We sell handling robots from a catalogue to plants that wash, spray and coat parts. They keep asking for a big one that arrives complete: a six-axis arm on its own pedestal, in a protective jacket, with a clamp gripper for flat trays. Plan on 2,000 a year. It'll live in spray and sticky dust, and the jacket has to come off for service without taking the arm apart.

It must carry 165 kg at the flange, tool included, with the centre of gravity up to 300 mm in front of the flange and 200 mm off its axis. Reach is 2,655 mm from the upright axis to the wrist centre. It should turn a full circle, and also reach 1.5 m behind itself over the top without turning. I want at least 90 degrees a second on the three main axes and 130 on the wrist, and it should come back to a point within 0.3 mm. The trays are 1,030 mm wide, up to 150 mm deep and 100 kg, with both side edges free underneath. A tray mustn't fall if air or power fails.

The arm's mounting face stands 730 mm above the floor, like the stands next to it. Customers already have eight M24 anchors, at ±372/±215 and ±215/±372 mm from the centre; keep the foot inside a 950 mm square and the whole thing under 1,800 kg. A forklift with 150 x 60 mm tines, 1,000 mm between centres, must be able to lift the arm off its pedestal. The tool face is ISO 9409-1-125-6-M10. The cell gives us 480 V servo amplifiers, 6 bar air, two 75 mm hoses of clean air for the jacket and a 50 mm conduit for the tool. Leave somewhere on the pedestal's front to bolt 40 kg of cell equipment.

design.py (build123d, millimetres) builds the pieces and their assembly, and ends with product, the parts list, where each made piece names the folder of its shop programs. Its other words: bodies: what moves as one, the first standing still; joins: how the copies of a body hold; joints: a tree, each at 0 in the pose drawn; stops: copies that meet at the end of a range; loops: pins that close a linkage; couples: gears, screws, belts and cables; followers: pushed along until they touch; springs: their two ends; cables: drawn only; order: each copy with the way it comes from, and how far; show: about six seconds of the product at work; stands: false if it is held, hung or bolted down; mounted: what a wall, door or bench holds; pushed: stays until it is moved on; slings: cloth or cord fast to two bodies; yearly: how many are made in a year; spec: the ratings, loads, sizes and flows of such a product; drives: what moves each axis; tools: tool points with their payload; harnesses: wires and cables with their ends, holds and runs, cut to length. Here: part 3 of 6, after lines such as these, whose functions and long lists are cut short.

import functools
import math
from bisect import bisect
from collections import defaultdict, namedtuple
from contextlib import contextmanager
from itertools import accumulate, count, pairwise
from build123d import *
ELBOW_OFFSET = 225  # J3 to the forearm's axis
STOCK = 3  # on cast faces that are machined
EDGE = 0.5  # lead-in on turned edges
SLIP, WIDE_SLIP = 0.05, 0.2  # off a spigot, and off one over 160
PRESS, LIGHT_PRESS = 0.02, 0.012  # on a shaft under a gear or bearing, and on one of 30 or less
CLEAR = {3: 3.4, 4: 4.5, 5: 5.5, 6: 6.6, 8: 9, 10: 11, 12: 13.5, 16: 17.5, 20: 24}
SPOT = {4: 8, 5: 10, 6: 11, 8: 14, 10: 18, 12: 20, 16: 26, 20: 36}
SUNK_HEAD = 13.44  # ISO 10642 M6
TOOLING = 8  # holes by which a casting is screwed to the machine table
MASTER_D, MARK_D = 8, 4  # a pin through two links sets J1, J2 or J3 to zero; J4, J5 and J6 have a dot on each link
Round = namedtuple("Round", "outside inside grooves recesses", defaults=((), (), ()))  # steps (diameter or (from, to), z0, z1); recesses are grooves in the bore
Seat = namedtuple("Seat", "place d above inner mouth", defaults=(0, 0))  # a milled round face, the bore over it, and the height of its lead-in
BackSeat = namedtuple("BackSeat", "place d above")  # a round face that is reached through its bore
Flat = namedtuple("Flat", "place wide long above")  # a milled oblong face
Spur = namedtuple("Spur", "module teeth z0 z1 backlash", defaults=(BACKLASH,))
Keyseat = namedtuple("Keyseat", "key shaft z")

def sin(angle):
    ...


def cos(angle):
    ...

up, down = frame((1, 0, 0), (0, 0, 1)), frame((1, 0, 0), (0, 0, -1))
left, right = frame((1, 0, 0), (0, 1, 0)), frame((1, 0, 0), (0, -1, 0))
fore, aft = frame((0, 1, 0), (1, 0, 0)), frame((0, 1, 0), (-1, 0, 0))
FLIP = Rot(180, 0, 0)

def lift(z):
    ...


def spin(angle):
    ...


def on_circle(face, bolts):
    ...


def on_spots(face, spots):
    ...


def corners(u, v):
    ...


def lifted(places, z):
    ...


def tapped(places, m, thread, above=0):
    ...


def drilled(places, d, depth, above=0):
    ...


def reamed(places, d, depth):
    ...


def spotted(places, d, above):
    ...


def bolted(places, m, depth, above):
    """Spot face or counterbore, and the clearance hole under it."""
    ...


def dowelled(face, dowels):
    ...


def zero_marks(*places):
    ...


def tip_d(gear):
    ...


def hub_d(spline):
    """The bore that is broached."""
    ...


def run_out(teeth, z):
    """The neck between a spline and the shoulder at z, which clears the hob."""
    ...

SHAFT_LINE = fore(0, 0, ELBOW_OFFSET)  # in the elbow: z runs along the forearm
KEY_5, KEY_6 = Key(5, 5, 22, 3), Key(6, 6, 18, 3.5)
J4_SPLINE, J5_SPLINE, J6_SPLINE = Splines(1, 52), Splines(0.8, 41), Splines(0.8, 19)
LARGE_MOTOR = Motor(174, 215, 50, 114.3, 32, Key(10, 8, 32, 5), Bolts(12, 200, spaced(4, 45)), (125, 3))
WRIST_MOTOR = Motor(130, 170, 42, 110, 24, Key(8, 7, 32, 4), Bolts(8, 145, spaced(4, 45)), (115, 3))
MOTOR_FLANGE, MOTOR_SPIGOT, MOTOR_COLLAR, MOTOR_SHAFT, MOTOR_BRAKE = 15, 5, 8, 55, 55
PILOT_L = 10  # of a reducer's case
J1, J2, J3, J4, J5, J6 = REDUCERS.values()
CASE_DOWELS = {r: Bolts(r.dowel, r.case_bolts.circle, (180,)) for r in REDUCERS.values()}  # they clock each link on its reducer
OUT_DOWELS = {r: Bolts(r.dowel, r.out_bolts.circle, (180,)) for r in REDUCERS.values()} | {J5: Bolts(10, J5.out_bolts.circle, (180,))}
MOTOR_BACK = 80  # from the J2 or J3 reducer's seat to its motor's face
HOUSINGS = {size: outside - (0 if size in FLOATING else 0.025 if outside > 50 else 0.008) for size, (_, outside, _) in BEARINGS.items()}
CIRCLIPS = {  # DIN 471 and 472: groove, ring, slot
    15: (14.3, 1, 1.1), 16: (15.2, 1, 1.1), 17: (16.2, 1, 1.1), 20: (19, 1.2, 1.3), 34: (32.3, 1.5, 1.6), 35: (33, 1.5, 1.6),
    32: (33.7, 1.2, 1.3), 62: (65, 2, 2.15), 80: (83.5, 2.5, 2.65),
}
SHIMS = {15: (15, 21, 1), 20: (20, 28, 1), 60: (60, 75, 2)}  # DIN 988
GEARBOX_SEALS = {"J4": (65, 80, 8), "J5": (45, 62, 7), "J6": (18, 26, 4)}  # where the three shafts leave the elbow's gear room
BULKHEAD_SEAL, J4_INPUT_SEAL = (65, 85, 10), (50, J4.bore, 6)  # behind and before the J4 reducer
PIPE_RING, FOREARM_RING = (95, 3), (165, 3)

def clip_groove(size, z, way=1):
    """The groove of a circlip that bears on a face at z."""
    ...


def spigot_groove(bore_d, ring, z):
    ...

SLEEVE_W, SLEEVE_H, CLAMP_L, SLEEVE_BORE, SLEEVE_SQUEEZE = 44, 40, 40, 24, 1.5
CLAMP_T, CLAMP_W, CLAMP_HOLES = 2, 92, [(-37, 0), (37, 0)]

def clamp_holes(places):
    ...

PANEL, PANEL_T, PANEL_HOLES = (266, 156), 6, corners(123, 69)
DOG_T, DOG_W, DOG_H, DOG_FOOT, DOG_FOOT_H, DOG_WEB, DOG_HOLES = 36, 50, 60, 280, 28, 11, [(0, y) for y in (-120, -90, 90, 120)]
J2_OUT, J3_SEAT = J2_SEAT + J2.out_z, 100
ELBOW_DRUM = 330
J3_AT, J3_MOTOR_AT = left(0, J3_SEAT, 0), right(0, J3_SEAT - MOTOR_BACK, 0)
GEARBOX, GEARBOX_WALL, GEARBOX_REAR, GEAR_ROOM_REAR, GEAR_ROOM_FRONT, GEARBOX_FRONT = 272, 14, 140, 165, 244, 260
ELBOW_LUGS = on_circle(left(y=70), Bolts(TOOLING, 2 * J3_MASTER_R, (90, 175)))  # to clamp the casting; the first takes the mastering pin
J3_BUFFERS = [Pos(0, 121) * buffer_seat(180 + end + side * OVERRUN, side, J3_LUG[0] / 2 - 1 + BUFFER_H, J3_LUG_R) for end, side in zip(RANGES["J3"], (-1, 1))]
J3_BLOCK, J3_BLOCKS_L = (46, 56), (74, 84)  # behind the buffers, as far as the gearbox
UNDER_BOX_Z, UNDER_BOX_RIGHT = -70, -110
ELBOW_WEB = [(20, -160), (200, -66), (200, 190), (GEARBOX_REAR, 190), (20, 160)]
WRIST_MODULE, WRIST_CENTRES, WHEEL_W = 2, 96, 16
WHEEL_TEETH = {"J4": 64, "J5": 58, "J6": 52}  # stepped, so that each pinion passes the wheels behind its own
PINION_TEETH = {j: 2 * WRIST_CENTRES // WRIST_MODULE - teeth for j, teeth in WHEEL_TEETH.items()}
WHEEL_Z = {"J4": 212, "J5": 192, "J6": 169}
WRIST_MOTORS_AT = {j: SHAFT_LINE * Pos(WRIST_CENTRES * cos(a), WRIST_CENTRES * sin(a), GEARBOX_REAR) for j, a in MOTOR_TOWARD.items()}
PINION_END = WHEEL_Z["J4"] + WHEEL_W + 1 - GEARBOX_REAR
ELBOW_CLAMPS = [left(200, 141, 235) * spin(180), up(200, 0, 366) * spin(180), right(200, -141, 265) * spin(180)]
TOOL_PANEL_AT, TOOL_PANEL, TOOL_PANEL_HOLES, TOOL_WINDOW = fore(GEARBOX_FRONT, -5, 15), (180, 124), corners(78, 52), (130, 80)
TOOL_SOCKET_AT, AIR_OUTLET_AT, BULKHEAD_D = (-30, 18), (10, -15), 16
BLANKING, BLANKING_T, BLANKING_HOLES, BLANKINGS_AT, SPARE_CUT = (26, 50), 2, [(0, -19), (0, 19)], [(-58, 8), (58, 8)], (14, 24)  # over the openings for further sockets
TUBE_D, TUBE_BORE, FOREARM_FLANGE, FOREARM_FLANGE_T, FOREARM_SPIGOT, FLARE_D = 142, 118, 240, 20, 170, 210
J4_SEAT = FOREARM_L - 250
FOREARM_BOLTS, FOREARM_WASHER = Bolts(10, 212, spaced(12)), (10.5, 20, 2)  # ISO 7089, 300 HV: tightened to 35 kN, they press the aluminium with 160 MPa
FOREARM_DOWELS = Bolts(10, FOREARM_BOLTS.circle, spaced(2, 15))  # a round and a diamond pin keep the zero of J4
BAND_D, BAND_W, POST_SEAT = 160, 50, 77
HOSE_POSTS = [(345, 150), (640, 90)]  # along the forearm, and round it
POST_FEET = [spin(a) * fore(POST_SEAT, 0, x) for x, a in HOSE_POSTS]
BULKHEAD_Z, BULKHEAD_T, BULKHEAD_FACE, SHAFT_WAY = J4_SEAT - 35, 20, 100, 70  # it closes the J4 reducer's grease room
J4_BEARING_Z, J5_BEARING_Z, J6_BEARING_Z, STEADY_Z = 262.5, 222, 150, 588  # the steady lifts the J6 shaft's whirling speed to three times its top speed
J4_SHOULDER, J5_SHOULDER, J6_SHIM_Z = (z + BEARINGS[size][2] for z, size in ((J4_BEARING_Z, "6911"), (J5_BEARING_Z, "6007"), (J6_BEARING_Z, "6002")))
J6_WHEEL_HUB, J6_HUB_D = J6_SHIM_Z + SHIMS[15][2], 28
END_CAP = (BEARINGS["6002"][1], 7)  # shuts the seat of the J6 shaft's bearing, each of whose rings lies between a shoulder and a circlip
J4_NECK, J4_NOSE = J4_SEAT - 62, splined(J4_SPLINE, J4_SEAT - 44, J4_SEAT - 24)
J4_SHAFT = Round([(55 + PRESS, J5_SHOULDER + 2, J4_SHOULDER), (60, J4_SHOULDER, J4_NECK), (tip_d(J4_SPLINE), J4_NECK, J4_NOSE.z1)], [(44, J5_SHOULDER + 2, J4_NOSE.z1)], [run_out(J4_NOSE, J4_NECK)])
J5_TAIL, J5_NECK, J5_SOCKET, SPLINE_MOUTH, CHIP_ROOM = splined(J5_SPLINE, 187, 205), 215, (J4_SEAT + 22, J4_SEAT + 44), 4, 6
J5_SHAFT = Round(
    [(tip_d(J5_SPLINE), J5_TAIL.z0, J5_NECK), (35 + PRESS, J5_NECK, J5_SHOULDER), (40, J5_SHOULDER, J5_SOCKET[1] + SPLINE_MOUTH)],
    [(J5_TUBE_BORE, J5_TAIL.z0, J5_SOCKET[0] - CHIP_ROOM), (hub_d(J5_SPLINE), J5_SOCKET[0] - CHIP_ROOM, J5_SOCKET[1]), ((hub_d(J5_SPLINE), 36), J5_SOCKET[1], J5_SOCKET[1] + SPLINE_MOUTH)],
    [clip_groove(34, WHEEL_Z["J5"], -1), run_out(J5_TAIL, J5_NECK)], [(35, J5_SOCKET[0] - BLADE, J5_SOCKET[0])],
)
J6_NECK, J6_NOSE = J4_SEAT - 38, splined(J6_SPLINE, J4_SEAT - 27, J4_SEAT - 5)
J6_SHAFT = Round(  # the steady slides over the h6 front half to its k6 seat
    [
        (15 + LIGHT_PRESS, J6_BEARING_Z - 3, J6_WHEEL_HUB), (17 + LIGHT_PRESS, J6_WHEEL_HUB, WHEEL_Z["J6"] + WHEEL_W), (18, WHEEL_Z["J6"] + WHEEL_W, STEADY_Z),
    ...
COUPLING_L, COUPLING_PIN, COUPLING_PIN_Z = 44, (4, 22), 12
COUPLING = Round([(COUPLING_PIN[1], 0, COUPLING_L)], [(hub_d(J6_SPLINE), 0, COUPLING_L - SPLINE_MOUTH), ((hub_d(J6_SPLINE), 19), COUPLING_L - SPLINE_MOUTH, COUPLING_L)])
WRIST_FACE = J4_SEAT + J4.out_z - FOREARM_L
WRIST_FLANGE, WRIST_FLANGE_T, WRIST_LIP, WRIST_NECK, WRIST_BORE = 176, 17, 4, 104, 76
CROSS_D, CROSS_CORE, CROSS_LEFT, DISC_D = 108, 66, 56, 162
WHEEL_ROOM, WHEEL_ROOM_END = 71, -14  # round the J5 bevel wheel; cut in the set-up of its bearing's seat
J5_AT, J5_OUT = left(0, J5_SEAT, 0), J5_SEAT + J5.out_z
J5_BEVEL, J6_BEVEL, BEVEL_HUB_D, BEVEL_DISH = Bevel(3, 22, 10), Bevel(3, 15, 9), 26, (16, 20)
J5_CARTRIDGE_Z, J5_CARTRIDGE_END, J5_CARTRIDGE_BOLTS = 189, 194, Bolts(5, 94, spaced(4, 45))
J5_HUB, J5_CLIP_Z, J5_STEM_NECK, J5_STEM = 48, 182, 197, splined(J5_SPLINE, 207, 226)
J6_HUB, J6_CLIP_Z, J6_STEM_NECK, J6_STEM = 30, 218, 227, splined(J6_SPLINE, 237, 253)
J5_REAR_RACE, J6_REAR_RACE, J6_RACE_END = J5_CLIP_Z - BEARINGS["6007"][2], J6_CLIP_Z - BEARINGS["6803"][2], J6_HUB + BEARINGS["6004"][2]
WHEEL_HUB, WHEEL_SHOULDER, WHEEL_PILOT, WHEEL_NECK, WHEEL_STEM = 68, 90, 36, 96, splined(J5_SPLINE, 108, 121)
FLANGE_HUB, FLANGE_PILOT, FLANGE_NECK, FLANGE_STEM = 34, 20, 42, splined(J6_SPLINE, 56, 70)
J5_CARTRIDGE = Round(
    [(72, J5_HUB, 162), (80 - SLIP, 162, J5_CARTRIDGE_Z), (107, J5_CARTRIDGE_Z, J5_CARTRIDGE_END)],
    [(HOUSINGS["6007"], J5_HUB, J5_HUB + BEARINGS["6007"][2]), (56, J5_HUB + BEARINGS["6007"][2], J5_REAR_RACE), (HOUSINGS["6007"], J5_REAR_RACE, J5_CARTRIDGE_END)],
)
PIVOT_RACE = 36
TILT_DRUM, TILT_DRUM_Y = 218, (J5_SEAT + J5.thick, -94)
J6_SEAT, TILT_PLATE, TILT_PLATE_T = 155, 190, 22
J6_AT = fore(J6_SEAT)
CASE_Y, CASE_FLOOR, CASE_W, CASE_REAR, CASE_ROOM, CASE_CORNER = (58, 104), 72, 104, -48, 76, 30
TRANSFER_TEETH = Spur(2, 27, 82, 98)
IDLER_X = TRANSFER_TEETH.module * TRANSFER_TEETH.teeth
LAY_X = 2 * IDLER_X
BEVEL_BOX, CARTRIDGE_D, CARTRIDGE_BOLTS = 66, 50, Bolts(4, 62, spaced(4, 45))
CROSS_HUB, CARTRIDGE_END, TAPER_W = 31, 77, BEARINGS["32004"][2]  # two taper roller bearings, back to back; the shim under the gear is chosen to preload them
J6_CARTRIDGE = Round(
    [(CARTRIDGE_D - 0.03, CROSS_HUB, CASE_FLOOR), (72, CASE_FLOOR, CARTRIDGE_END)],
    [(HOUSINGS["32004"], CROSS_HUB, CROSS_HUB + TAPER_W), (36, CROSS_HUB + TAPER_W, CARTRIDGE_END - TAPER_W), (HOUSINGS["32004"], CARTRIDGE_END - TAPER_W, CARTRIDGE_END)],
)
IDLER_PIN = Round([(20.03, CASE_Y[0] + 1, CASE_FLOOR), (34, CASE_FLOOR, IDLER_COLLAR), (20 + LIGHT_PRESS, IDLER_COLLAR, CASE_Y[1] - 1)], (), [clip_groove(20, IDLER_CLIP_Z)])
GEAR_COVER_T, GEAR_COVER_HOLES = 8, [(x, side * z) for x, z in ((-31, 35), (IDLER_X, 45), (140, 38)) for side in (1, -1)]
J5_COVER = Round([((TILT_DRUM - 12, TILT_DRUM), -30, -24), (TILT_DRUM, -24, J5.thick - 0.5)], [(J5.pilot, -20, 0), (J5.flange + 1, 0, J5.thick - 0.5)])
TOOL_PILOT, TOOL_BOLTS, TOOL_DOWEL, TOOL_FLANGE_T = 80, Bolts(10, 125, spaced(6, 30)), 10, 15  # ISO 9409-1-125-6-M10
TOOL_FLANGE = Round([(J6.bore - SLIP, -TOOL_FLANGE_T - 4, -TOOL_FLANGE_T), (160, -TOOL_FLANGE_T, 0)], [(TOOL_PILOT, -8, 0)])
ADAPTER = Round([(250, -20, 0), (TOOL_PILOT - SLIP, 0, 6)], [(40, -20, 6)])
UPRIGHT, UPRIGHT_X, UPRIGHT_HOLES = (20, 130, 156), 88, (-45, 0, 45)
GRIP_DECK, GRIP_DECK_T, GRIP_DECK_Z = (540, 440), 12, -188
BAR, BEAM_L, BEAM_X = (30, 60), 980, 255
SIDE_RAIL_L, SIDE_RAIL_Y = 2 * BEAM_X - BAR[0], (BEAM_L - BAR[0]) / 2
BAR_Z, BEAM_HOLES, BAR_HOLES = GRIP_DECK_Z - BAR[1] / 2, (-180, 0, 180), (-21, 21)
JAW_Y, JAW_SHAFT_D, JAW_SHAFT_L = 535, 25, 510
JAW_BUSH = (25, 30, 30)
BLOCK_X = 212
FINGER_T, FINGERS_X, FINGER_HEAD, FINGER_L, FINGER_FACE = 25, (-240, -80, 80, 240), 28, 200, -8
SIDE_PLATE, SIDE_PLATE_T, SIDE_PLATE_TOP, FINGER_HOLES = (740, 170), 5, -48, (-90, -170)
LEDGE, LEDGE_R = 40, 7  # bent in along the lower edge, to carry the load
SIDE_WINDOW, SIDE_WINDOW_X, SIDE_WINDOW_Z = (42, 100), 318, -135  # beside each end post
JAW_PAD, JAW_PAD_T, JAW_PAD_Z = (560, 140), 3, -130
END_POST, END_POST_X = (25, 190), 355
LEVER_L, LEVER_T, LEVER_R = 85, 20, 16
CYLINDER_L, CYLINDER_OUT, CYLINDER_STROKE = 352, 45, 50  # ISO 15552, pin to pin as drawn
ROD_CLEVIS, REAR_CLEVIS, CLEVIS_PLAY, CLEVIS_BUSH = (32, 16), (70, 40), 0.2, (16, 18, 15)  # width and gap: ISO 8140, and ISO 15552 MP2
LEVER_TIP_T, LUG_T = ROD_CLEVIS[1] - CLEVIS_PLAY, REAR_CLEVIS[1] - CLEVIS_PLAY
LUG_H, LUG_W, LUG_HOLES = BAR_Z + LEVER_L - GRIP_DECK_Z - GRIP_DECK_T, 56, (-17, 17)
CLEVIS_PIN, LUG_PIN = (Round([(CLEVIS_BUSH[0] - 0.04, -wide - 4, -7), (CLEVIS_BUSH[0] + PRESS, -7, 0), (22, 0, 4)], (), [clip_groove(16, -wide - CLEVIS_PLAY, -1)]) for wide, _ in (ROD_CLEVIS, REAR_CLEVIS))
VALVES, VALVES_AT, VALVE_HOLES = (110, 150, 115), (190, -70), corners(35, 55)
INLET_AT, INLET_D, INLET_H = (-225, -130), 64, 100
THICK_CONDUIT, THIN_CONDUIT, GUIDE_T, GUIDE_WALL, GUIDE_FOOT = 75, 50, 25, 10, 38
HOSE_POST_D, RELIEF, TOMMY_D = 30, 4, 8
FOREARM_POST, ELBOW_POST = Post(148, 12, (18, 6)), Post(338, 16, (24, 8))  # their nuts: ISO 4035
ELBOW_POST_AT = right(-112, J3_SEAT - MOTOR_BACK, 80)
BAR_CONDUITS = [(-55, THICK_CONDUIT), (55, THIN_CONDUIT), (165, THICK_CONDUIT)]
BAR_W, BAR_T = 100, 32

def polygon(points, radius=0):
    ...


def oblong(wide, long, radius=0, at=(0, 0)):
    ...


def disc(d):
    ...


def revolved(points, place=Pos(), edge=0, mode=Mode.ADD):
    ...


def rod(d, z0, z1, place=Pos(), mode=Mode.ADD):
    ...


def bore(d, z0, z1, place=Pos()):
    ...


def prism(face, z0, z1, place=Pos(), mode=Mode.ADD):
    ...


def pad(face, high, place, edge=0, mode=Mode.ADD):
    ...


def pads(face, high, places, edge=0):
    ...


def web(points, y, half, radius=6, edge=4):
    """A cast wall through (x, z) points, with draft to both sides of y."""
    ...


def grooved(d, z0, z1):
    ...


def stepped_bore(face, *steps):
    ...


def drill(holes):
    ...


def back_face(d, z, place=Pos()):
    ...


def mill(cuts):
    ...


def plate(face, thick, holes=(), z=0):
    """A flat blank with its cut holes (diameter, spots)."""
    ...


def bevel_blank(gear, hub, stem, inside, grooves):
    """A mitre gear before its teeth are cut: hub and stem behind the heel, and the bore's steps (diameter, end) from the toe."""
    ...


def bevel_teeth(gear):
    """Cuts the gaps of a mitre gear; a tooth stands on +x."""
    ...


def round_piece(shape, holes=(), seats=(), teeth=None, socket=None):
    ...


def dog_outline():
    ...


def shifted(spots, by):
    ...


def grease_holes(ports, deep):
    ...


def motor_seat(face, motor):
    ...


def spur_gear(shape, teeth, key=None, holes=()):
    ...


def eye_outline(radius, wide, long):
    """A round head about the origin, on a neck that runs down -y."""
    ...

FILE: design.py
# ================================================================ elbow casing and wrist drive
def elbow_casting():
    r, cup, floor = ELBOW_DRUM / 2, J3.pilot / 2 - STOCK, -MOTOR_BACK - STOCK
    rear, front = GEARBOX_REAR - STOCK, GEARBOX_FRONT + STOCK
    under = ELBOW_OFFSET - GEARBOX / 2
    with BuildPart() as casing:
        with BuildSketch(Plane(fore(rear))) as box:
            add(oblong(GEARBOX, GEARBOX, 32, (0, ELBOW_OFFSET)))
            add(polygon([(UNDER_BOX_RIGHT, UNDER_BOX_Z), (J3_SEAT - 2, UNDER_BOX_Z), (J3_SEAT - 2, under + 40), (UNDER_BOX_RIGHT, under + 40)], 16))
            fillet(box.vertices().filter_by(lambda v: abs(v.Y - under) < 2 and round(v.X) in (UNDER_BOX_RIGHT, J3_SEAT - 2)), 5)
        extrude(amount=front - rear)
        fillet(casing.faces().sort_by(Axis.X)[0].edges() + casing.faces().sort_by(Axis.X)[-1].edges(), 3)
        web(ELBOW_WEB, J3_SEAT - 18, 12, 12)
        prism(polygon([(rear + 16, UNDER_BOX_Z + 14), (front - 17, UNDER_BOX_Z + 14), (front - 17, under - 1), (rear + 16, under - 1)], 14), -66, 140, right(), Mode.SUBTRACT)
        prism(oblong(*TOOL_WINDOW, 12), -22, 10, TOOL_PANEL_AT, Mode.SUBTRACT)
        for lug in ELBOW_LUGS:
            pad(disc(56), 22, lug * FLIP)
        for seat, side, long in zip(J3_BUFFERS, (1, -1), J3_BLOCKS_L):
            pad(oblong(*J3_BLOCK, 5, (2, -side * 7)), long, seat * FLIP)
        bore(ELBOW_DRUM - 14, floor - 1, 10, J3_AT)
        revolved([(r, STOCK), (r - 2, floor), (r - 12, floor), (r - 14, -34), (cup + 16, -34), (cup + 14, floor), (52, floor), (51, -J3.back - 3), (cup - 0.5, -J3.back - 3), (cup, STOCK)], J3_AT * spin(180), 2)
        rod(HOSE_POST_D + 6, 32 - MOTOR_BACK, STOCK - 1, ELBOW_POST_AT)
        bore(ELBOW_DRUM + 10, STOCK, 60, J3_AT)
        pads(oblong(CLAMP_W + 10, CLAMP_L + 10, 8), 10, lifted(ELBOW_CLAMPS, -10), 2)
        room = Solid.extrude(oblong(GEARBOX - 2 * GEARBOX_WALL, GEARBOX - 2 * GEARBOX_WALL, 45), (0, 0, GEAR_ROOM_FRONT - GEAR_ROOM_REAR))
        add(SHAFT_LINE * lift(GEAR_ROOM_REAR) * room.fillet(3, room.edges().filter_by(Plane.XY)), mode=Mode.SUBTRACT)
        bore(FOREARM_SPIGOT - 2 * STOCK, GEAR_ROOM_FRONT - 1, front, SHAFT_LINE)
        for place in WRIST_MOTORS_AT.values():
            bore(WRIST_MOTOR.spigot - 14, -STOCK, GEAR_ROOM_REAR - GEARBOX_REAR + 1, place)
    return casing.part


ELBOW_GREASE = [(J3_MOTOR_AT * Pos(0, -103), J3_MOTOR_AT * Pos(-103, 0))]
GEARBOX_GREASE = [(right(205, -GEARBOX / 2, 160), right(205, -GEARBOX / 2, 225))]
ELBOW_CUTS = [
    Seat(J3_AT, ELBOW_DRUM + 6, STOCK + 1, J3.pilot - 20),
    Seat(J3_AT * lift(-PILOT_L - 2), J3.pilot, PILOT_L + 2, J3.pilot - 40, PILOT_L + 2),
    Seat(J3_MOTOR_AT, 236, STOCK + 1, 90),
    motor_seat(J3_MOTOR_AT, LARGE_MOTOR)[1],
    Seat(SHAFT_LINE * lift(GEARBOX_FRONT), FOREARM_FLANGE + 10, STOCK + 1, FOREARM_SPIGOT - 20),
    Flat(TOOL_PANEL_AT, TOOL_PANEL[0] + 4, TOOL_PANEL[1] + 4, STOCK + 1),
    Seat(SHAFT_LINE * lift(GEARBOX_FRONT - PILOT_L - 2), FOREARM_SPIGOT, PILOT_L + 2, FOREARM_SPIGOT - 40, PILOT_L + 2),
    Seat(SHAFT_LINE * down(z=GEARBOX_REAR), END_CAP[0] + 12, STOCK + 1),
    Seat(SHAFT_LINE * down(z=J6_SHIM_Z), HOUSINGS["6002"], J6_SHIM_Z - GEARBOX_REAR, 0, J6_SHIM_Z - GEARBOX_REAR),
    Seat(SHAFT_LINE * down(z=GEAR_ROOM_REAR + 2), J6_HUB_D + 2, GEAR_ROOM_REAR + 2 - J6_SHIM_Z),
    BackSeat(SHAFT_LINE * lift(J6_BEARING_Z - CIRCLIPS[32][2]), CIRCLIPS[32][0], CIRCLIPS[32][2]),
    *(cut for place in WRIST_MOTORS_AT.values() for cut in motor_seat(place * FLIP, WRIST_MOTOR)),
]
ELBOW_HOLES = [
    *tapped(on_circle(J3_AT, J3.case_bolts), 12, 23),
    *tapped(on_circle(J3_MOTOR_AT, LARGE_MOTOR.bolts), 12, 18),
    *tapped([p for place in WRIST_MOTORS_AT.values() for p in on_circle(place * FLIP, WRIST_MOTOR.bolts)], 8, 17),
    *tapped(on_circle(SHAFT_LINE * lift(GEARBOX_FRONT), FOREARM_BOLTS), 10, 19),
    *dowelled(SHAFT_LINE * lift(GEARBOX_FRONT), FOREARM_DOWELS),
    *tapped(on_spots(TOOL_PANEL_AT, TOOL_PANEL_HOLES), 6, 12),
    *spotted([ELBOW_POST_AT], HOSE_POST_D + 2, STOCK + 1),
    *tapped([ELBOW_POST_AT], ELBOW_POST.stud, 28),
    *clamp_holes(ELBOW_CLAMPS),
    *dowelled(J3_AT, CASE_DOWELS[J3]),
    *tapped(J3_BUFFERS, 10, 18, 1),
    *drilled([down((GEARBOX_REAR + GEARBOX_FRONT) / 2, 0, UNDER_BOX_Z)], 10, 16, 1),  # drains the box behind the tool panel
    *grease_holes(ELBOW_GREASE, 32),
    *grease_holes(GEARBOX_GREASE, 18),
]
ELBOW_TOOLING = [
    *drilled([aft(GEARBOX_REAR - STOCK, y, z) for y in (-50, -10) for z in (-10, 40)], TOOLING, 18, 1),
    *drilled([p for face in (up(z=GEARBOX_FRONT + STOCK), down(z=GEARBOX_REAR - STOCK)) for p in on_spots(SHAFT_LINE * face, corners(126, 104))], TOOLING, 65, 1),
    *drilled([left(x, J3_SEAT - 2, z) for x, z in ((222, -40), (232, 0))], TOOLING, 34, 1),
    *reamed([lug * lift(-23) * FLIP for lug in ELBOW_LUGS], MASTER_D, 25),
]


def make_elbow_casing():
    with BuildPart() as casing:
        add(elbow_casting())
        mill(ELBOW_CUTS)
        drill(ELBOW_HOLES + ELBOW_TOOLING)
    return casing.part


BLANKING_SPOTS = [spot for at in BLANKINGS_AT for spot in shifted(BLANKING_HOLES, at)]
TOOL_PANEL_TAPS = tapped(on_spots(up(z=PANEL_T), BLANKING_SPOTS), 4, PANEL_T + 2)


def make_tool_panel():
    with BuildPart() as panel:
        plate(oblong(*TOOL_PANEL, 8), PANEL_T, [(CLEAR[6], TOOL_PANEL_HOLES), (BULKHEAD_D + 0.3, [TOOL_SOCKET_AT, AIR_OUTLET_AT])])
        for at in BLANKINGS_AT:
            prism(oblong(*SPARE_CUT, 2, at), 0, PANEL_T, mode=Mode.SUBTRACT)
        drill(TOOL_PANEL_TAPS)
    return panel.part


def make_blanking_plate():
    with BuildPart() as blanking:
        plate(oblong(*BLANKING, 3), BLANKING_T, [(CLEAR[4], BLANKING_HOLES)])
    return blanking.part


WHEELS = {j: Spur(WRIST_MODULE, WHEEL_TEETH[j], z, z + WHEEL_W) for j, z in WHEEL_Z.items()}
PINIONS = {j: Spur(WRIST_MODULE, PINION_TEETH[j], z - 1 - GEARBOX_REAR, z + WHEEL_W + 1 - GEARBOX_REAR) for j, z in WHEEL_Z.items()}


def rim(teeth):
    return (tip_d(teeth), teeth.z0, teeth.z1)


def pinion_shape(teeth):
    return Round([(40, MOTOR_COLLAR, teeth.z0), rim(teeth), *[(40, teeth.z1, PINION_END)] * (teeth.z1 < PINION_END)], [(WRIST_MOTOR.shaft, MOTOR_COLLAR, PINION_END)])


FOREARM_REAR = GEARBOX_FRONT - PILOT_L
J4_WHEEL_BORE = 54.95  # P7 on the shaft's 55 k6: this fit alone holds the wheel, and the J5 shaft in it, along the axis
J4_WHEEL = Round(
    [rim(WHEELS["J4"]), (76, WHEELS["J4"].z1, FOREARM_REAR - 1), (GEARBOX_SEALS["J4"][0], FOREARM_REAR - 1, J4_BEARING_Z)],
    [(HOUSINGS["6007"], WHEEL_Z["J4"], J5_SHOULDER), (J4_WHEEL_BORE, J5_SHOULDER, J4_BEARING_Z)], (), [clip_groove(62, J5_BEARING_Z, -1)],
)
J5_WHEEL = Round([rim(WHEELS["J5"]), (GEARBOX_SEALS["J5"][0], WHEELS["J5"].z1, J5_BEARING_Z)], [(hub_d(J5_SPLINE), WHEEL_Z["J5"], WHEELS["J5"].z1), (35, WHEELS["J5"].z1, J5_BEARING_Z)])
J6_WHEEL = Round([(J6_HUB_D, J6_WHEEL_HUB, WHEEL_Z["J6"]), rim(WHEELS["J6"])], [(17, J6_WHEEL_HUB, WHEELS["J6"].z1)])

J5_WHEEL_SOCKET, J5_SHAFT_SOCKET, COUPLING_SOCKET = (J5_SPLINE, WHEEL_Z["J5"] - 1, J5_BEARING_Z + 1), (J5_SPLINE, J5_SOCKET[0] - 1, J5_SOCKET[1] + SPLINE_MOUTH + 1), (J6_SPLINE, -1, COUPLING_L + 1)


def make_j4_pinion():
    return spur_gear(pinion_shape(PINIONS["J4"]), PINIONS["J4"], WRIST_MOTOR.key)


def make_j5_pinion():
    return spur_gear(pinion_shape(PINIONS["J5"]), PINIONS["J5"], WRIST_MOTOR.key)


def make_j6_pinion():
    return spur_gear(pinion_shape(PINIONS["J6"]), PINIONS["J6"], WRIST_MOTOR.key)


def make_j4_centre_gear():
    return spur_gear(J4_WHEEL, WHEELS["J4"], KEY_5)


def make_j5_centre_gear():
    return round_piece(J5_WHEEL, teeth=WHEELS["J5"], socket=J5_WHEEL_SOCKET)


def make_j6_centre_gear():
    return spur_gear(J6_WHEEL, WHEELS["J6"], KEY_5)


J4_KEY, J6_KEY = Keyseat(KEY_5, 55, 251), Keyseat(KEY_5, 17, 173)
COUPLING_PIN_AT = fore(COUPLING_PIN[1] / 2, 0, COUPLING_PIN_Z)
COUPLING_HOLES, J6_SHAFT_HOLES = (drilled([lift(z) * COUPLING_PIN_AT], COUPLING_PIN[0], COUPLING_PIN[1] + 1) for z in (0, J6_NOSE.z0))


def make_j4_drive_shaft():
    return round_piece(J4_SHAFT, seats=[J4_KEY], teeth=J4_NOSE)


def make_j5_drive_shaft():
    return round_piece(J5_SHAFT, teeth=J5_TAIL, socket=J5_SHAFT_SOCKET)


def make_j6_drive_shaft():
    return round_piece(J6_SHAFT, J6_SHAFT_HOLES, [J6_KEY], J6_NOSE)


def make_j6_coupling():
    return round_piece(COUPLING, COUPLING_HOLES, socket=COUPLING_SOCKET)


# ================================================================ forearm
FOREARM_RING_Z = GEARBOX_FRONT - PILOT_L / 2
FOREARM_GROOVE = spigot_groove(FOREARM_SPIGOT, FOREARM_RING, FOREARM_RING_Z)
FOREARM_NECK, FOREARM_NECK_D = GEARBOX_FRONT + FOREARM_FLANGE_T, 190
FOREARM_OUTSIDE = [
    (0, FOREARM_REAR - 2 * STOCK), (FOREARM_FLANGE / 2, FOREARM_REAR - 2 * STOCK), (FOREARM_FLANGE / 2, FOREARM_NECK + 1), (92, FOREARM_NECK + 5), (82, FOREARM_NECK + 13),
    (BAND_D / 2, FOREARM_NECK + 30), (BAND_D / 2, HOSE_POSTS[0][0] + BAND_W / 2), (TUBE_D / 2, HOSE_POSTS[0][0] + BAND_W),
    *((d / 2, HOSE_POSTS[1][0] + k * BAND_W / 2) for d, k in ((TUBE_D, -1.6), (BAND_D, -1), (BAND_D, 1), (TUBE_D, 1.6))),
    (TUBE_D / 2, J4_SEAT - 135), (76, J4_SEAT - 125), (76, J4_SEAT - 90), (84, J4_SEAT - 62), (FLARE_D / 2, J4_SEAT - 42), (FLARE_D / 2, J4_SEAT + 2 * STOCK), (0, J4_SEAT + 2 * STOCK),
]
FOREARM_CORE = [
    (0, FOREARM_REAR - 77), (SHAFT_WAY / 2, FOREARM_REAR - 69), (SHAFT_WAY / 2, FOREARM_NECK + 4), (TUBE_BORE / 2 - 4, FOREARM_NECK + 14), (TUBE_BORE / 2 - 4, HOSE_POSTS[0][0] + 20), (TUBE_BORE / 2, HOSE_POSTS[0][0] + 40),
    (TUBE_BORE / 2, J4_SEAT - 95), (66, BULKHEAD_Z - BULKHEAD_T - 2), (SHAFT_WAY / 2, BULKHEAD_Z - BULKHEAD_T), (SHAFT_WAY / 2, BULKHEAD_Z + STOCK), (J4.pilot / 2 - STOCK, BULKHEAD_Z + STOCK),
    (J4.pilot / 2 - STOCK, J4_SEAT + 70), (0, J4_SEAT + 90),
]
FOREARM_REAR_BORE, FOREARM_CLIP, FOREARM_FRONT_BORE = (HOUSINGS["6911"], J4_SHOULDER - FOREARM_REAR), clip_groove(80, J4_BEARING_Z, -1), (J4.pilot, PILOT_L + 2)
BULKHEAD_BORES = [(BULKHEAD_FACE, STOCK), (BULKHEAD_SEAL[1], STOCK + BULKHEAD_SEAL[2])]
FOREARM_PORTS = [spin(a) * fore(FLARE_D / 2 - sunk, 0, J4_SEAT - 22) for a, sunk in ((270, 0), (90, 1))]  # grease for the J4 reducer
FOREARM_SCREWS = on_circle(up(z=FOREARM_NECK), FOREARM_BOLTS)
FOREARM_HOLES = [
    *drilled(on_circle(down(z=GEARBOX_FRONT), FOREARM_BOLTS), CLEAR[10], FOREARM_FLANGE_T + 1),
    *tapped(on_circle(up(z=J4_SEAT), J4.case_bolts), 8, 19),
    *spotted(POST_FEET, HOSE_POST_D + 2, 4),
    *tapped(POST_FEET, FOREARM_POST.stud, 26),
    *spotted(FOREARM_PORTS[1:], SPOT[12], 2),
    *grease_holes([FOREARM_PORTS], 28),
    *dowelled(up(z=J4_SEAT), CASE_DOWELS[J4]),
    *dowelled(down(z=GEARBOX_FRONT), FOREARM_DOWELS._replace(angles=[-a for a in FOREARM_DOWELS.angles])),
    *zero_marks(left(0, FLARE_D / 2, J4_SEAT - 5)),
]


def flowing(points, radius):
    """A solid of revolution through (r, z) points from the axis to the axis, its corners blended."""
    with BuildPart() as solid:
        with BuildSketch(Plane.XZ) as half:
            Polygon(*points, align=None)
            fillet(half.vertices().filter_by(lambda v: v.X > 1), radius)
        revolve(axis=Axis.Z)
    return solid.part


def make_forearm():
    with BuildPart() as forearm:
        add(flowing(FOREARM_OUTSIDE, 4))
        add(flowing(FOREARM_CORE, 4), mode=Mode.SUBTRACT)
        spigot = (FOREARM_SPIGOT - WIDE_SLIP) / 2
        revolved([(0, FOREARM_REAR), (spigot - EDGE, FOREARM_REAR), (spigot, FOREARM_REAR + EDGE), (spigot, GEARBOX_FRONT), (130, GEARBOX_FRONT), (130, 240), (0, 240)], mode=Mode.SUBTRACT)
        stepped_bore(down(z=FOREARM_REAR), FOREARM_REAR_BORE)
        bore(*FOREARM_CLIP)
        grooved(*FOREARM_GROOVE)
        bore(FLARE_D + 10, J4_SEAT, J4_SEAT + 10)
        stepped_bore(up(z=J4_SEAT), FOREARM_FRONT_BORE)
        stepped_bore(up(z=BULKHEAD_Z + STOCK), *BULKHEAD_BORES)
        back_face(FOREARM_NECK_D, FOREARM_NECK)
        drill(FOREARM_HOLES)
    return forearm.part


# ================================================================ wrist
def wrist_pattern():
    back, front, out = WRIST_FACE - WRIST_LIP - 2 * STOCK, WRIST_FACE + WRIST_FLANGE_T, J5_OUT - WRIST_LIP - 2 * STOCK
    inner, end = J5_OUT + WRIST_FLANGE_T, CROSS_LEFT + 2 * STOCK
    with BuildPart() as body:
        add(fore() * flowing([(0, back), (WRIST_FLANGE / 2, back), (WRIST_FLANGE / 2, front + 1), (56, front + 5), (WRIST_NECK / 2, front + 40), (WRIST_NECK / 2, -2), (0, 0)], 3))
        add(left() * flowing([(0, out), (DISC_D / 2, out), (DISC_D / 2, inner + 1), (CROSS_D / 2, inner + 5), (CROSS_D / 2, end), (0, end)], 3))
    return body.part


def wrist_core():
    with BuildPart() as core:
        revolved([(0, WRIST_FACE - 58), (WRIST_BORE / 2, WRIST_FACE - 50), (WRIST_BORE / 2, -16), (0, -14)], fore())
        revolved([(0, J5_OUT - 53), (CROSS_CORE / 2, J5_OUT - 45), (CROSS_CORE / 2, CROSS_LEFT + 40), (0, CROSS_LEFT + 48)], left())
    return core.part


WRIST_REAR, WRIST_NECK_D = WRIST_FACE - WRIST_LIP, 116
WRIST_BORES = [(J4.carrier, WRIST_LIP), (108, -WRIST_REAR - J5_CARTRIDGE_Z), (80, 44)]  # diameter and depth, from the rear
WRIST_CUTS = [
    Seat(right(y=J5_OUT - WRIST_LIP), DISC_D + 10, 2 * STOCK + 1, 56),
    Seat(right(y=J5_OUT), J5.carrier, WRIST_LIP, 56, WRIST_LIP),
    Seat(right(y=-WHEEL_HUB), HOUSINGS["6009"], -WHEEL_HUB - J5_OUT, 35, -WHEEL_HUB - J5_OUT),
    Seat(right(y=WHEEL_ROOM_END), WHEEL_ROOM, WHEEL_HUB + WHEEL_ROOM_END, 35),
    Seat(left(y=CROSS_LEFT), CROSS_D + 10, 2 * STOCK + 1, 50),
    Seat(left(y=PIVOT_RACE), HOUSINGS["6910"], CROSS_LEFT - PIVOT_RACE, 32, CROSS_LEFT - PIVOT_RACE),
]
WRIST_J4_SCREWS = on_circle(fore(WRIST_FACE + WRIST_FLANGE_T), J4.out_bolts)
WRIST_J5_SCREWS = on_circle(left(y=J5_OUT + WRIST_FLANGE_T), J5.out_bolts)
WRIST_PORTS = [up(0, 20, CROSS_D / 2), down(0, -20, -CROSS_D / 2)]
WRIST_HOLES = [
    *tapped(WRIST_PORTS, 6, (CROSS_D - CROSS_CORE) / 2 + 2, 1),
    *drilled(on_circle(aft(WRIST_FACE), J4.out_bolts), CLEAR[8], WRIST_FLANGE_T + 1),
    *bolted(WRIST_J5_SCREWS, 8, WRIST_FLANGE_T + 1, 8),
    *tapped(on_circle(aft(-J5_CARTRIDGE_Z), J5_CARTRIDGE_BOLTS), 5, 13),
    *dowelled(aft(WRIST_FACE), OUT_DOWELS[J4]),
    *dowelled(right(y=J5_OUT), OUT_DOWELS[J5]),
    *zero_marks(up(WRIST_FACE + 1, 0, WRIST_FLANGE / 2), aft(-DISC_D / 2, J5_OUT + 1)),
]


def make_wrist_body():
    with BuildPart() as body:
        add(wrist_pattern())
        add(wrist_core(), mode=Mode.SUBTRACT)
        bore(WRIST_FLANGE + 10, -10, 0, fore(WRIST_REAR))
        stepped_bore(aft(WRIST_REAR), *WRIST_BORES)
        back_face(WRIST_NECK_D, WRIST_FACE + WRIST_FLANGE_T, fore())
        mill(WRIST_CUTS)
        drill(WRIST_HOLES)
    return body.part


def case_outline(front):
    with BuildSketch() as case:
        with Locations((CASE_REAR, 0)):
            Rectangle(front - CASE_REAR, CASE_W, align=(Align.MIN, Align.CENTER))
        fillet(case.vertices().group_by(Axis.X)[0], CASE_CORNER)
        fillet(case.vertices().group_by(Axis.X)[-1], 4)
    return case.sketch.face()


def tilt_casting():
    back, front, outer = J6_SEAT - TILT_PLATE_T, J6_SEAT + STOCK, TILT_DRUM_Y[0] - STOCK
    with BuildPart() as housing:
        with BuildSketch(Plane(left(y=outer))):
            Circle(TILT_DRUM / 2)
            Polygon((15, -TILT_DRUM / 2 + 2), (front - 4, -82), (front - 4, 82), (15, TILT_DRUM / 2 - 2), align=None)
        extrude(amount=TILT_DRUM_Y[1] - outer)
        fillet(housing.faces().sort_by(Axis.Y)[-1].edges(), 4)
        with BuildSketch(Plane(fore(back))):
            Circle(TILT_PLATE / 2)
            Polygon((outer + 1, -84), (-8, -TILT_PLATE / 2 + 1), (-8, TILT_PLATE / 2 - 1), (outer + 1, 84), align=None)
        extrude(amount=front - back)
        pad(case_outline(front - 1), CASE_Y[1] + STOCK - CASE_Y[0], right(y=CASE_Y[1] + STOCK), 2)
        add(left(LAY_X) * flowing([(0, -36), (BEVEL_BOX / 2, -35), (BEVEL_BOX / 2, CASE_FLOOR - 4), (0, CASE_FLOOR - 4)], 8))
        rod(BEVEL_BOX - 2, LAY_X, back + 1, fore())
        with BuildSketch(Plane(left(IDLER_X, CASE_FLOOR + STOCK))):
            SlotCenterToCenter(LAY_X, CASE_ROOM - 2)
        extrude(amount=40, mode=Mode.SUBTRACT)
        bore(J5.nose - 2 * STOCK, outer, TILT_DRUM_Y[1], left())
        bore(CARTRIDGE_D - 2 * STOCK, CASE_Y[0] - 1, CASE_Y[1], left())
        bore(CARTRIDGE_D - 2 * STOCK, -20, CASE_Y[1], left(LAY_X))
        bore(CARTRIDGE_D - 2 * STOCK - 2, LAY_X, front, fore())
    return housing.part


TILT_CUTS = [
    Flat(right(25, TILT_DRUM_Y[0]), 290, TILT_DRUM + 20, STOCK + 1),
    Seat(right(y=TILT_DRUM_Y[1] + 1), J5.nose, TILT_DRUM_Y[1] - TILT_DRUM_Y[0] + 1, J5.nose - 40, TILT_DRUM_Y[1] - TILT_DRUM_Y[0] + 1),
    Flat(left(IDLER_X, CASE_Y[1]), 230, CASE_W + 20, STOCK + 1),
    Flat(left(IDLER_X, CASE_FLOOR), LAY_X, CASE_ROOM - 12, STOCK + 1),
    *(Seat(left(x, CASE_FLOOR), CASE_ROOM, CASE_Y[1] - CASE_FLOOR, 30) for x in (0, LAY_X)),
    Seat(left(0, CASE_Y[0] - 1), CARTRIDGE_D, CASE_FLOOR - CASE_Y[0] + 1, 10, CASE_FLOOR - CASE_Y[0] + 1),
    Seat(left(LAY_X, 4), CARTRIDGE_D, CASE_FLOOR - 4, 10, CASE_FLOOR - 4),
    Flat(fore(J6_SEAT, -8), 250, TILT_PLATE + 20, STOCK + 4),
    Seat(fore(J6_SEAT - J6.back - 1), J6.pilot, J6.back + 1, 30, J6.back + 1),
    Seat(fore(LAY_X + 4), CARTRIDGE_D + 2, J6_SEAT - J6.back - LAY_X - 5, 12),
]
# Grease for J6 goes in over the last bevel pair, on through the reducer, and out through the middle of the tool flange
J6_INLET, J6_OUTLET = up(LAY_X, -10, BEVEL_BOX / 2), up(z=TOOL_FLANGE.inside[0][1])
TILT_HOLES = [
    *tapped([J6_INLET], 6, 13, 1),
    *tapped(on_circle(right(y=TILT_DRUM_Y[0]), J5.case_bolts), 8, 19),
    *tapped(on_circle(J6_AT, J6.case_bolts), 8, 15),
    *tapped([p for x in (0, LAY_X) for p in on_circle(left(x, CASE_FLOOR), CARTRIDGE_BOLTS)], 4, 9),
    *tapped(on_spots(left(y=CASE_Y[1]), GEAR_COVER_HOLES), 6, 14),
    *reamed([left(IDLER_X, CASE_FLOOR)], 20, CASE_FLOOR - CASE_Y[0] + 1),
    *dowelled(right(y=TILT_DRUM_Y[0]), CASE_DOWELS[J5]),
    *dowelled(J6_AT, CASE_DOWELS[J6]),
    *zero_marks(left(-J5.nose / 2 - 5, TILT_DRUM_Y[1]), up(J6_SEAT - 5, 0, TILT_PLATE / 2)),
]
TILT_TOOLING = drilled(on_spots(left(y=TILT_DRUM_Y[1]), [(105, 70), (105, -70)]) + on_circle(left(y=TILT_DRUM_Y[1]), J5.case_bolts._replace(angles=(90, 150, 210, 270))), TOOLING, 32, 1)


def make_tilting_housing():
    with BuildPart() as housing:
        add(tilt_casting())
        mill(TILT_CUTS)
        drill(TILT_HOLES + TILT_TOOLING)
    return housing.part


GEAR_COVER_PORTS = on_spots(up(z=GEAR_COVER_T), [(IDLER_X / 2, 22), (3 * IDLER_X / 2, -22)])
GEAR_COVER_TAPS = tapped(GEAR_COVER_PORTS, 6, GEAR_COVER_T + 2)


def make_gear_cover():
    with BuildPart() as cover:
        plate(case_outline(J6_SEAT - 1), GEAR_COVER_T, [(CLEAR[6], GEAR_COVER_HOLES)])
        drill(GEAR_COVER_TAPS)
    return cover.part


J5_COVER_SCREWS = on_circle(down(z=-14), J5.case_bolts)
J5_COVER_PORTS = on_spots(down(z=-30), [(0, 55), (0, -55)])
J5_COVER_HOLES = bolted(J5_COVER_SCREWS, 8, 15, 17) + tapped(J5_COVER_PORTS, 6, 12)


def make_j5_cover():
    return round_piece(J5_COVER, J5_COVER_HOLES)


def bevel_gear(shape, gear, spline=None, holes=(), seats=()):
    with BuildPart() as bevel:
        add(round_piece(shape, holes, seats, spline))
        bevel_teeth(gear)
    return bevel.part


# Each bevel gear is one piece with its stem. The J6 pinion runs in two bearings inside the J5 pinion.
J5_BEVEL_PINION = bevel_blank(
    J5_BEVEL, (52, J5_HUB - 1), [(42, J5_HUB - 1, J5_HUB), (35.01, J5_HUB, J5_STEM_NECK), (tip_d(J5_SPLINE), J5_STEM_NECK, J5_STEM.z1)],
    [(HOUSINGS["6004"], J6_RACE_END), (36, J6_RACE_END + 1), (22, J6_REAR_RACE), (HOUSINGS["6803"], J5_STEM.z1)], [clip_groove(35, J5_CLIP_Z), run_out(J5_STEM, J5_STEM_NECK)],
)
J6_BEVEL_PINION = bevel_blank(
    J6_BEVEL, (BEVEL_HUB_D, J6_HUB), [(20 + LIGHT_PRESS, J6_HUB, J6_RACE_END), (19, J6_RACE_END, J6_REAR_RACE), (17 + LIGHT_PRESS, J6_REAR_RACE, J6_STEM_NECK), (tip_d(J6_SPLINE), J6_STEM_NECK, J6_STEM.z1)],
    [BEVEL_DISH], [clip_groove(17, J6_CLIP_Z), run_out(J6_STEM, J6_STEM_NECK)],
)
J5_BEVEL_WHEEL = bevel_blank(
    J5_BEVEL, (52, WHEEL_HUB), [(45.01, WHEEL_HUB, WHEEL_SHOULDER), (WHEEL_PILOT - 0.03, WHEEL_SHOULDER, WHEEL_NECK), (tip_d(J5_SPLINE), WHEEL_NECK, WHEEL_STEM.z1)], [(20, 40)], [run_out(WHEEL_STEM, WHEEL_NECK)],
)
J6_BEVEL_GEAR = bevel_blank(J6_BEVEL, (BEVEL_HUB_D, FLANGE_HUB), [(FLANGE_PILOT - 0.03, FLANGE_HUB, FLANGE_NECK), (tip_d(J6_SPLINE), FLANGE_NECK, FLANGE_STEM.z1)], [BEVEL_DISH], [run_out(FLANGE_STEM, FLANGE_NECK)])
CROSS_SHAFT = bevel_blank(J6_BEVEL, (BEVEL_HUB_D, CROSS_HUB), [(20 + LIGHT_PRESS, CROSS_HUB, CASE_Y[1] - 2)], [BEVEL_DISH], [clip_groove(20, TRANSFER_TEETH.z1)])
J5_WHEEL_HOLES, J6_GEAR_HOLES = (tapped([up(z=stem.z1)], 6, 15) for stem in (WHEEL_STEM, FLANGE_STEM))
CROSS_KEY = Keyseat(KEY_6, 20, 88)


def make_j5_bevel_pinion():
    return bevel_gear(J5_BEVEL_PINION, J5_BEVEL, J5_STEM)


def make_j6_bevel_pinion():
    return bevel_gear(J6_BEVEL_PINION, J6_BEVEL, J6_STEM)


def make_j5_bevel_wheel():
    return bevel_gear(J5_BEVEL_WHEEL, J5_BEVEL, WHEEL_STEM, J5_WHEEL_HOLES)


def make_j6_bevel_gear():
    return bevel_gear(J6_BEVEL_GEAR, J6_BEVEL, FLANGE_STEM, J6_GEAR_HOLES)


J5_CARTRIDGE_SCREWS, J6_CARTRIDGE_SCREWS = on_circle(up(z=J5_CARTRIDGE_END), J5_CARTRIDGE_BOLTS), on_circle(up(z=CARTRIDGE_END), CARTRIDGE_BOLTS)
J5_CARTRIDGE_HOLES, J6_CARTRIDGE_HOLES = drilled(J5_CARTRIDGE_SCREWS, CLEAR[5], 6), drilled(J6_CARTRIDGE_SCREWS, CLEAR[4], 6)


def make_j5_cartridge():
    return round_piece(J5_CARTRIDGE, J5_CARTRIDGE_HOLES)


def make_j6_cartridge():
    return round_piece(J6_CARTRIDGE, J6_CARTRIDGE_HOLES)


def make_cross_shaft():
    return bevel_gear(CROSS_SHAFT, J6_BEVEL, seats=[CROSS_KEY])


TRANSFER_HUB = CARTRIDGE_END + SHIMS[20][2]
TRANSFER_GEAR = Round([(34, TRANSFER_HUB, TRANSFER_TEETH.z0), rim(TRANSFER_TEETH)], [(20, TRANSFER_HUB, TRANSFER_TEETH.z1)])
IDLER_GEAR = Round([rim(TRANSFER_TEETH)], [(HOUSINGS["NKI20"], TRANSFER_TEETH.z0, TRANSFER_TEETH.z1)])


def make_transfer_gear():
    return spur_gear(TRANSFER_GEAR, TRANSFER_TEETH, KEY_6)


def make_idler_gear():
    return spur_gear(IDLER_GEAR, TRANSFER_TEETH)


def make_idler_pin():
    return round_piece(IDLER_PIN)


TOOL_FLANGE_SCREWS = on_circle(up(z=-8.5), J6.out_bolts)
TOOL_FLANGE_HOLES = [
    *bolted(TOOL_FLANGE_SCREWS, 8, 8, 9),
    *tapped(on_circle(up(), TOOL_BOLTS), 10, TOOL_FLANGE_T + 3),
    *tapped([J6_OUTLET], 6, 13),
    *reamed([up(TOOL_BOLTS.circle / 2)], TOOL_DOWEL, TOOL_FLANGE_T + 1),
    *dowelled(down(z=-TOOL_FLANGE_T), OUT_DOWELS[J6]),
    *zero_marks(left(0, TOOL_FLANGE.outside[-1][0] / 2, 5 - TOOL_FLANGE_T)),
]


def make_tool_flange():
    return round_piece(TOOL_FLANGE, TOOL_FLANGE_HOLES)


# ================================================================ gripper
UPRIGHT_SPOTS = [(side * UPRIGHT_X, y) for side in (1, -1) for y in UPRIGHT_HOLES]
ADAPTER_SCREWS, ADAPTER_UPRIGHT_SCREWS = on_circle(down(z=-20) * spin(90), TOOL_BOLTS), on_spots(up(z=-9), UPRIGHT_SPOTS)
ADAPTER_HOLES = drilled(ADAPTER_SCREWS, CLEAR[10], 21) + bolted(ADAPTER_UPRIGHT_SCREWS, 8, 12, 10) + reamed([up(0, TOOL_BOLTS.circle / 2)], TOOL_DOWEL, 21)


def make_tool_adapter():
    return round_piece(ADAPTER, ADAPTER_HOLES)


def drilled_bar(size, holes):
    with BuildPart() as bar:
        Box(*size)
        drill(holes)
    return bar.part


UPRIGHT_TAPS = tapped([face(0, y, way * UPRIGHT[2] / 2) for face, way in ((up, 1), (down, -1)) for y in UPRIGHT_HOLES], 8, 22)
BEAM_END_SCREWS = [fore(BAR[0] / 2 - 9, side * SIDE_RAIL_Y, z / 2) for side in (1, -1) for z in BAR_HOLES]
BEAM_DRILLING = bolted(BEAM_END_SCREWS, 8, BAR[0] - 8, 10) + tapped([up(0, y, BAR[1] / 2) for y in BEAM_HOLES], 8, 21)
SIDE_RAIL_DRILLING = [
    *tapped([face(way * SIDE_RAIL_L / 2, 0, z / 2) for face, way in ((fore, 1), (aft, -1)) for z in BAR_HOLES], 8, 17),
    *tapped([left(side * BLOCK_X, BAR[0] / 2, z) for side in (1, -1) for z in BAR_HOLES], 8, 23),
]
END_POST_Z = SIDE_PLATE_TOP - SIDE_PLATE[1] + END_POST[1] / 2 - 4
END_POST_TAPS = tapped([right(0, -END_POST[0] / 2, z - END_POST_Z) for z in FINGER_HOLES], 6, 13)
BEAM_SIZE, SIDE_RAIL_SIZE, END_POST_SIZE = (BAR[0], BEAM_L, BAR[1]), (SIDE_RAIL_L, *BAR), (END_POST[0], *END_POST)


def make_gripper_upright():
    return drilled_bar(UPRIGHT, UPRIGHT_TAPS)


def make_gripper_beam():
    return drilled_bar(BEAM_SIZE, BEAM_DRILLING)


def make_gripper_rail():
    return drilled_bar(SIDE_RAIL_SIZE, SIDE_RAIL_DRILLING)


def make_end_post():
    return drilled_bar(END_POST_SIZE, END_POST_TAPS)


LUG_Y = JAW_Y - CYLINDER_L
BEAM_SPOTS = [(side * BEAM_X, y) for side in (1, -1) for y in BEAM_HOLES]
LUG_SPOTS = [(0, side * LUG_Y + y) for side in (1, -1) for y in LUG_HOLES]


def make_gripper_deck():
    with BuildPart() as deck:
        plate(oblong(*GRIP_DECK, 15), GRIP_DECK_T, [(CLEAR[8], UPRIGHT_SPOTS + BEAM_SPOTS + LUG_SPOTS + shifted(VALVE_HOLES, VALVES_AT)), (CLEAR[12], [INLET_AT]), (110, [(0, 0), (-165, 90), (165, 110)])])
    return deck.part


def profiled(face, thick, bores, holes):
    """A milled plate about z = 0, with its bores (diameter, spots) and the holes in its edges."""
    with BuildPart() as piece:
        plate(face, thick, bores, -thick / 2)
        drill(holes)
    return piece.part


BLOCK_REACH = JAW_Y - BEAM_L / 2
BLOCK_OUTLINE = [(-30, -BLOCK_REACH), (30, -BLOCK_REACH), (30, 24), (-30, 24)]
BLOCK_SCREWS = [left(z, 24) for z in BAR_HOLES]
FINGER_OUTLINE = [(FINGER_FACE, -FINGER_L), (FINGER_FACE + 18, -FINGER_L), (FINGER_HEAD + 2, -30), (FINGER_HEAD, FINGER_HEAD), (-FINGER_HEAD, FINGER_HEAD), (-FINGER_HEAD, -18), (FINGER_FACE, -40)]
CROSS_SEAT, CLOSE_8 = FINGER_HEAD - 8, 8.2
CROSS_SCREW, LEVER_SCREW = left(0, CROSS_SEAT), right(0, -CROSS_SEAT)  # through the shaft into the arm of a finger or the lever, so that they bear on both sides
LEVER_CUTS = [Flat(side(0, LEVER_L - 3, way * LEVER_TIP_T / 2), 70, 54, (LEVER_T - LEVER_TIP_T) / 2) for side, way in ((up, 1), (down, -1))]


def cross_holes(screw):
    return spotted([screw], SPOT[8], 9) + drilled([screw], CLOSE_8, 10, 9) + tapped([screw * lift(1 - CROSS_SEAT - JAW_SHAFT_D / 2)], 8, 16)


def finger_outline():
    with BuildSketch() as finger:
        add(polygon(FINGER_OUTLINE))
        fillet(finger.vertices().filter_by(lambda v: v.Y < 0), 8)
        fillet(finger.vertices().group_by(Axis.Y)[-1], 24)
    return finger.sketch.face()


def link_outline(large, small, long):
    with BuildSketch() as link:
        Circle(large)
        with Locations((0, long)):
            Circle(small)
        lean = math.degrees(math.asin((large - small) / long))
        Polygon(*[(side * r * cos(lean), y + r * sin(lean)) for side in (1, -1) for r, y in [(large, 0), (small, long)][::side]], align=None)
    return link.sketch.face()


def guide_tap(post, reach):
    return tapped([right(y=-reach)], post.stud, 2 * post.stud + 3)


def guide_ring(conduit):
    reach = conduit / 2 + GUIDE_FOOT
    return eye_outline(conduit / 2 + GUIDE_WALL, HOSE_POST_D, reach), GUIDE_T, [(conduit + 2, [(0, 0)])], guide_tap(FOREARM_POST, reach)

PROFILES = {  # outline, thickness, bores, holes in the edges
    "stop_dog": lambda: (dog_outline(), DOG_W, [], bolted([left(u, DOG_WEB) for _, u in DOG_HOLES], 16, DOG_WEB + 1, DOG_FOOT_H - DOG_WEB + 1)),
    "pivot_block": lambda: (polygon(BLOCK_OUTLINE, 2), JAW_BUSH[2], [(JAW_BUSH[1], [(0, 0)])], drilled(BLOCK_SCREWS, CLEAR[8], BLOCK_REACH + 25)),
    "finger": lambda: (finger_outline(), FINGER_T, [(JAW_SHAFT_D, [(0, 0)])], cross_holes(CROSS_SCREW) + tapped([aft(FINGER_FACE, y) for y in FINGER_HOLES], 6, 13)),
    "jaw_lever": lambda: (link_outline(FINGER_HEAD, LEVER_R, LEVER_L), LEVER_T, [(JAW_SHAFT_D, [(0, 0)]), (CLEVIS_BUSH[1], [(0, LEVER_L)])], cross_holes(LEVER_SCREW)),
    "cylinder_lug": lambda: (polygon([(-LUG_W / 2, -LUG_H), (LUG_W / 2, -LUG_H), (LUG_W / 2, -32), (10, LEVER_R), (-10, LEVER_R), (-LUG_W / 2, -32)], 2), LUG_T, [(CLEVIS_BUSH[1], [(0, 0)])], tapped([right(x, -LUG_H) for x in LUG_HOLES], 8, 16)),
    "thick_guide": lambda: guide_ring(THICK_CONDUIT),
    "thin_guide": lambda: guide_ring(THIN_CONDUIT),
    "conduit_bar": lambda: (oblong(320, BAR_W, 48, (BAR_CONDUITS[1][0], 0)), BAR_T, [(d + 2, [(x, 0)]) for x, d in BAR_CONDUITS], guide_tap(ELBOW_POST, BAR_W / 2)),
}


def make_pivot_block():
    return profiled(*PROFILES["pivot_block"]())


def make_finger():
    return profiled(*PROFILES["finger"]())


def make_jaw_lever():
    with BuildPart() as lever:
        add(profiled(*PROFILES["jaw_lever"]()))
        mill(LEVER_CUTS)
    return lever.part


def make_cylinder_lug():
    return profiled(*PROFILES["cylinder_lug"]())


JAW_SHAFT = Round([(JAW_SHAFT_D - SLIP, -JAW_SHAFT_L / 2, JAW_SHAFT_L / 2)])
JAW_SHAFT_HOLES = drilled([left(0, JAW_SHAFT_D / 2, x) for x in sorted((0, *FINGERS_X))], CLOSE_8, JAW_SHAFT_D + 1)


def make_jaw_shaft():
    return round_piece(JAW_SHAFT, JAW_SHAFT_HOLES)


SIDE_PLATE_SPOTS = [(x, z) for x in (*FINGERS_X, -END_POST_X, END_POST_X) for z in FINGER_HOLES]
LEDGE_Y = SIDE_PLATE_TOP - SIDE_PLATE[1] + SIDE_PLATE_T / 2


def side_windows():
    return [oblong(*SIDE_WINDOW, 6, (end * SIDE_WINDOW_X, SIDE_WINDOW_Z)) for end in (1, -1)]


def make_side_plate():
    with BuildPart() as side:
        with BuildSketch(Plane.YZ):
            with BuildLine():
                FilletPolyline((SIDE_PLATE_TOP, SIDE_PLATE_T / 2), (LEDGE_Y, SIDE_PLATE_T / 2), (LEDGE_Y, LEDGE), radius=LEDGE_R + SIDE_PLATE_T / 2)
            trace(line_width=SIDE_PLATE_T)
        extrude(amount=SIDE_PLATE[0] / 2, dir=(1, 0, 0), both=True)
        for window in side_windows():
            prism(window, 0, SIDE_PLATE_T, mode=Mode.SUBTRACT)
        with Locations(*on_spots(up(z=SIDE_PLATE_T), SIDE_PLATE_SPOTS)):
            CounterSinkHole(CLEAR[6] / 2, SUNK_HEAD / 2, SIDE_PLATE_T, 90)
    return side.part


def make_jaw_pad():
    with BuildPart() as grip:
        plate(oblong(*JAW_PAD, 6, (0, JAW_PAD_Z)), JAW_PAD_T, [(16, [(x, z) for x in FINGERS_X for z in FINGER_HOLES])])
    return grip.part


def make_clevis_pin():
    return round_piece(CLEVIS_PIN)


def make_lug_pin():
    return round_piece(LUG_PIN)


# ================================================================ conduit supports
def make_thick_guide():
    return profiled(*PROFILES["thick_guide"]())


def make_thin_guide():
    return profiled(*PROFILES["thin_guide"]())


def make_conduit_bar():
    return profiled(*PROFILES["conduit_bar"]())


def tommy_hole(post):
    return drilled([fore(HOSE_POST_D / 2, 0, post.long - 12)], TOMMY_D, HOSE_POST_D + 1)
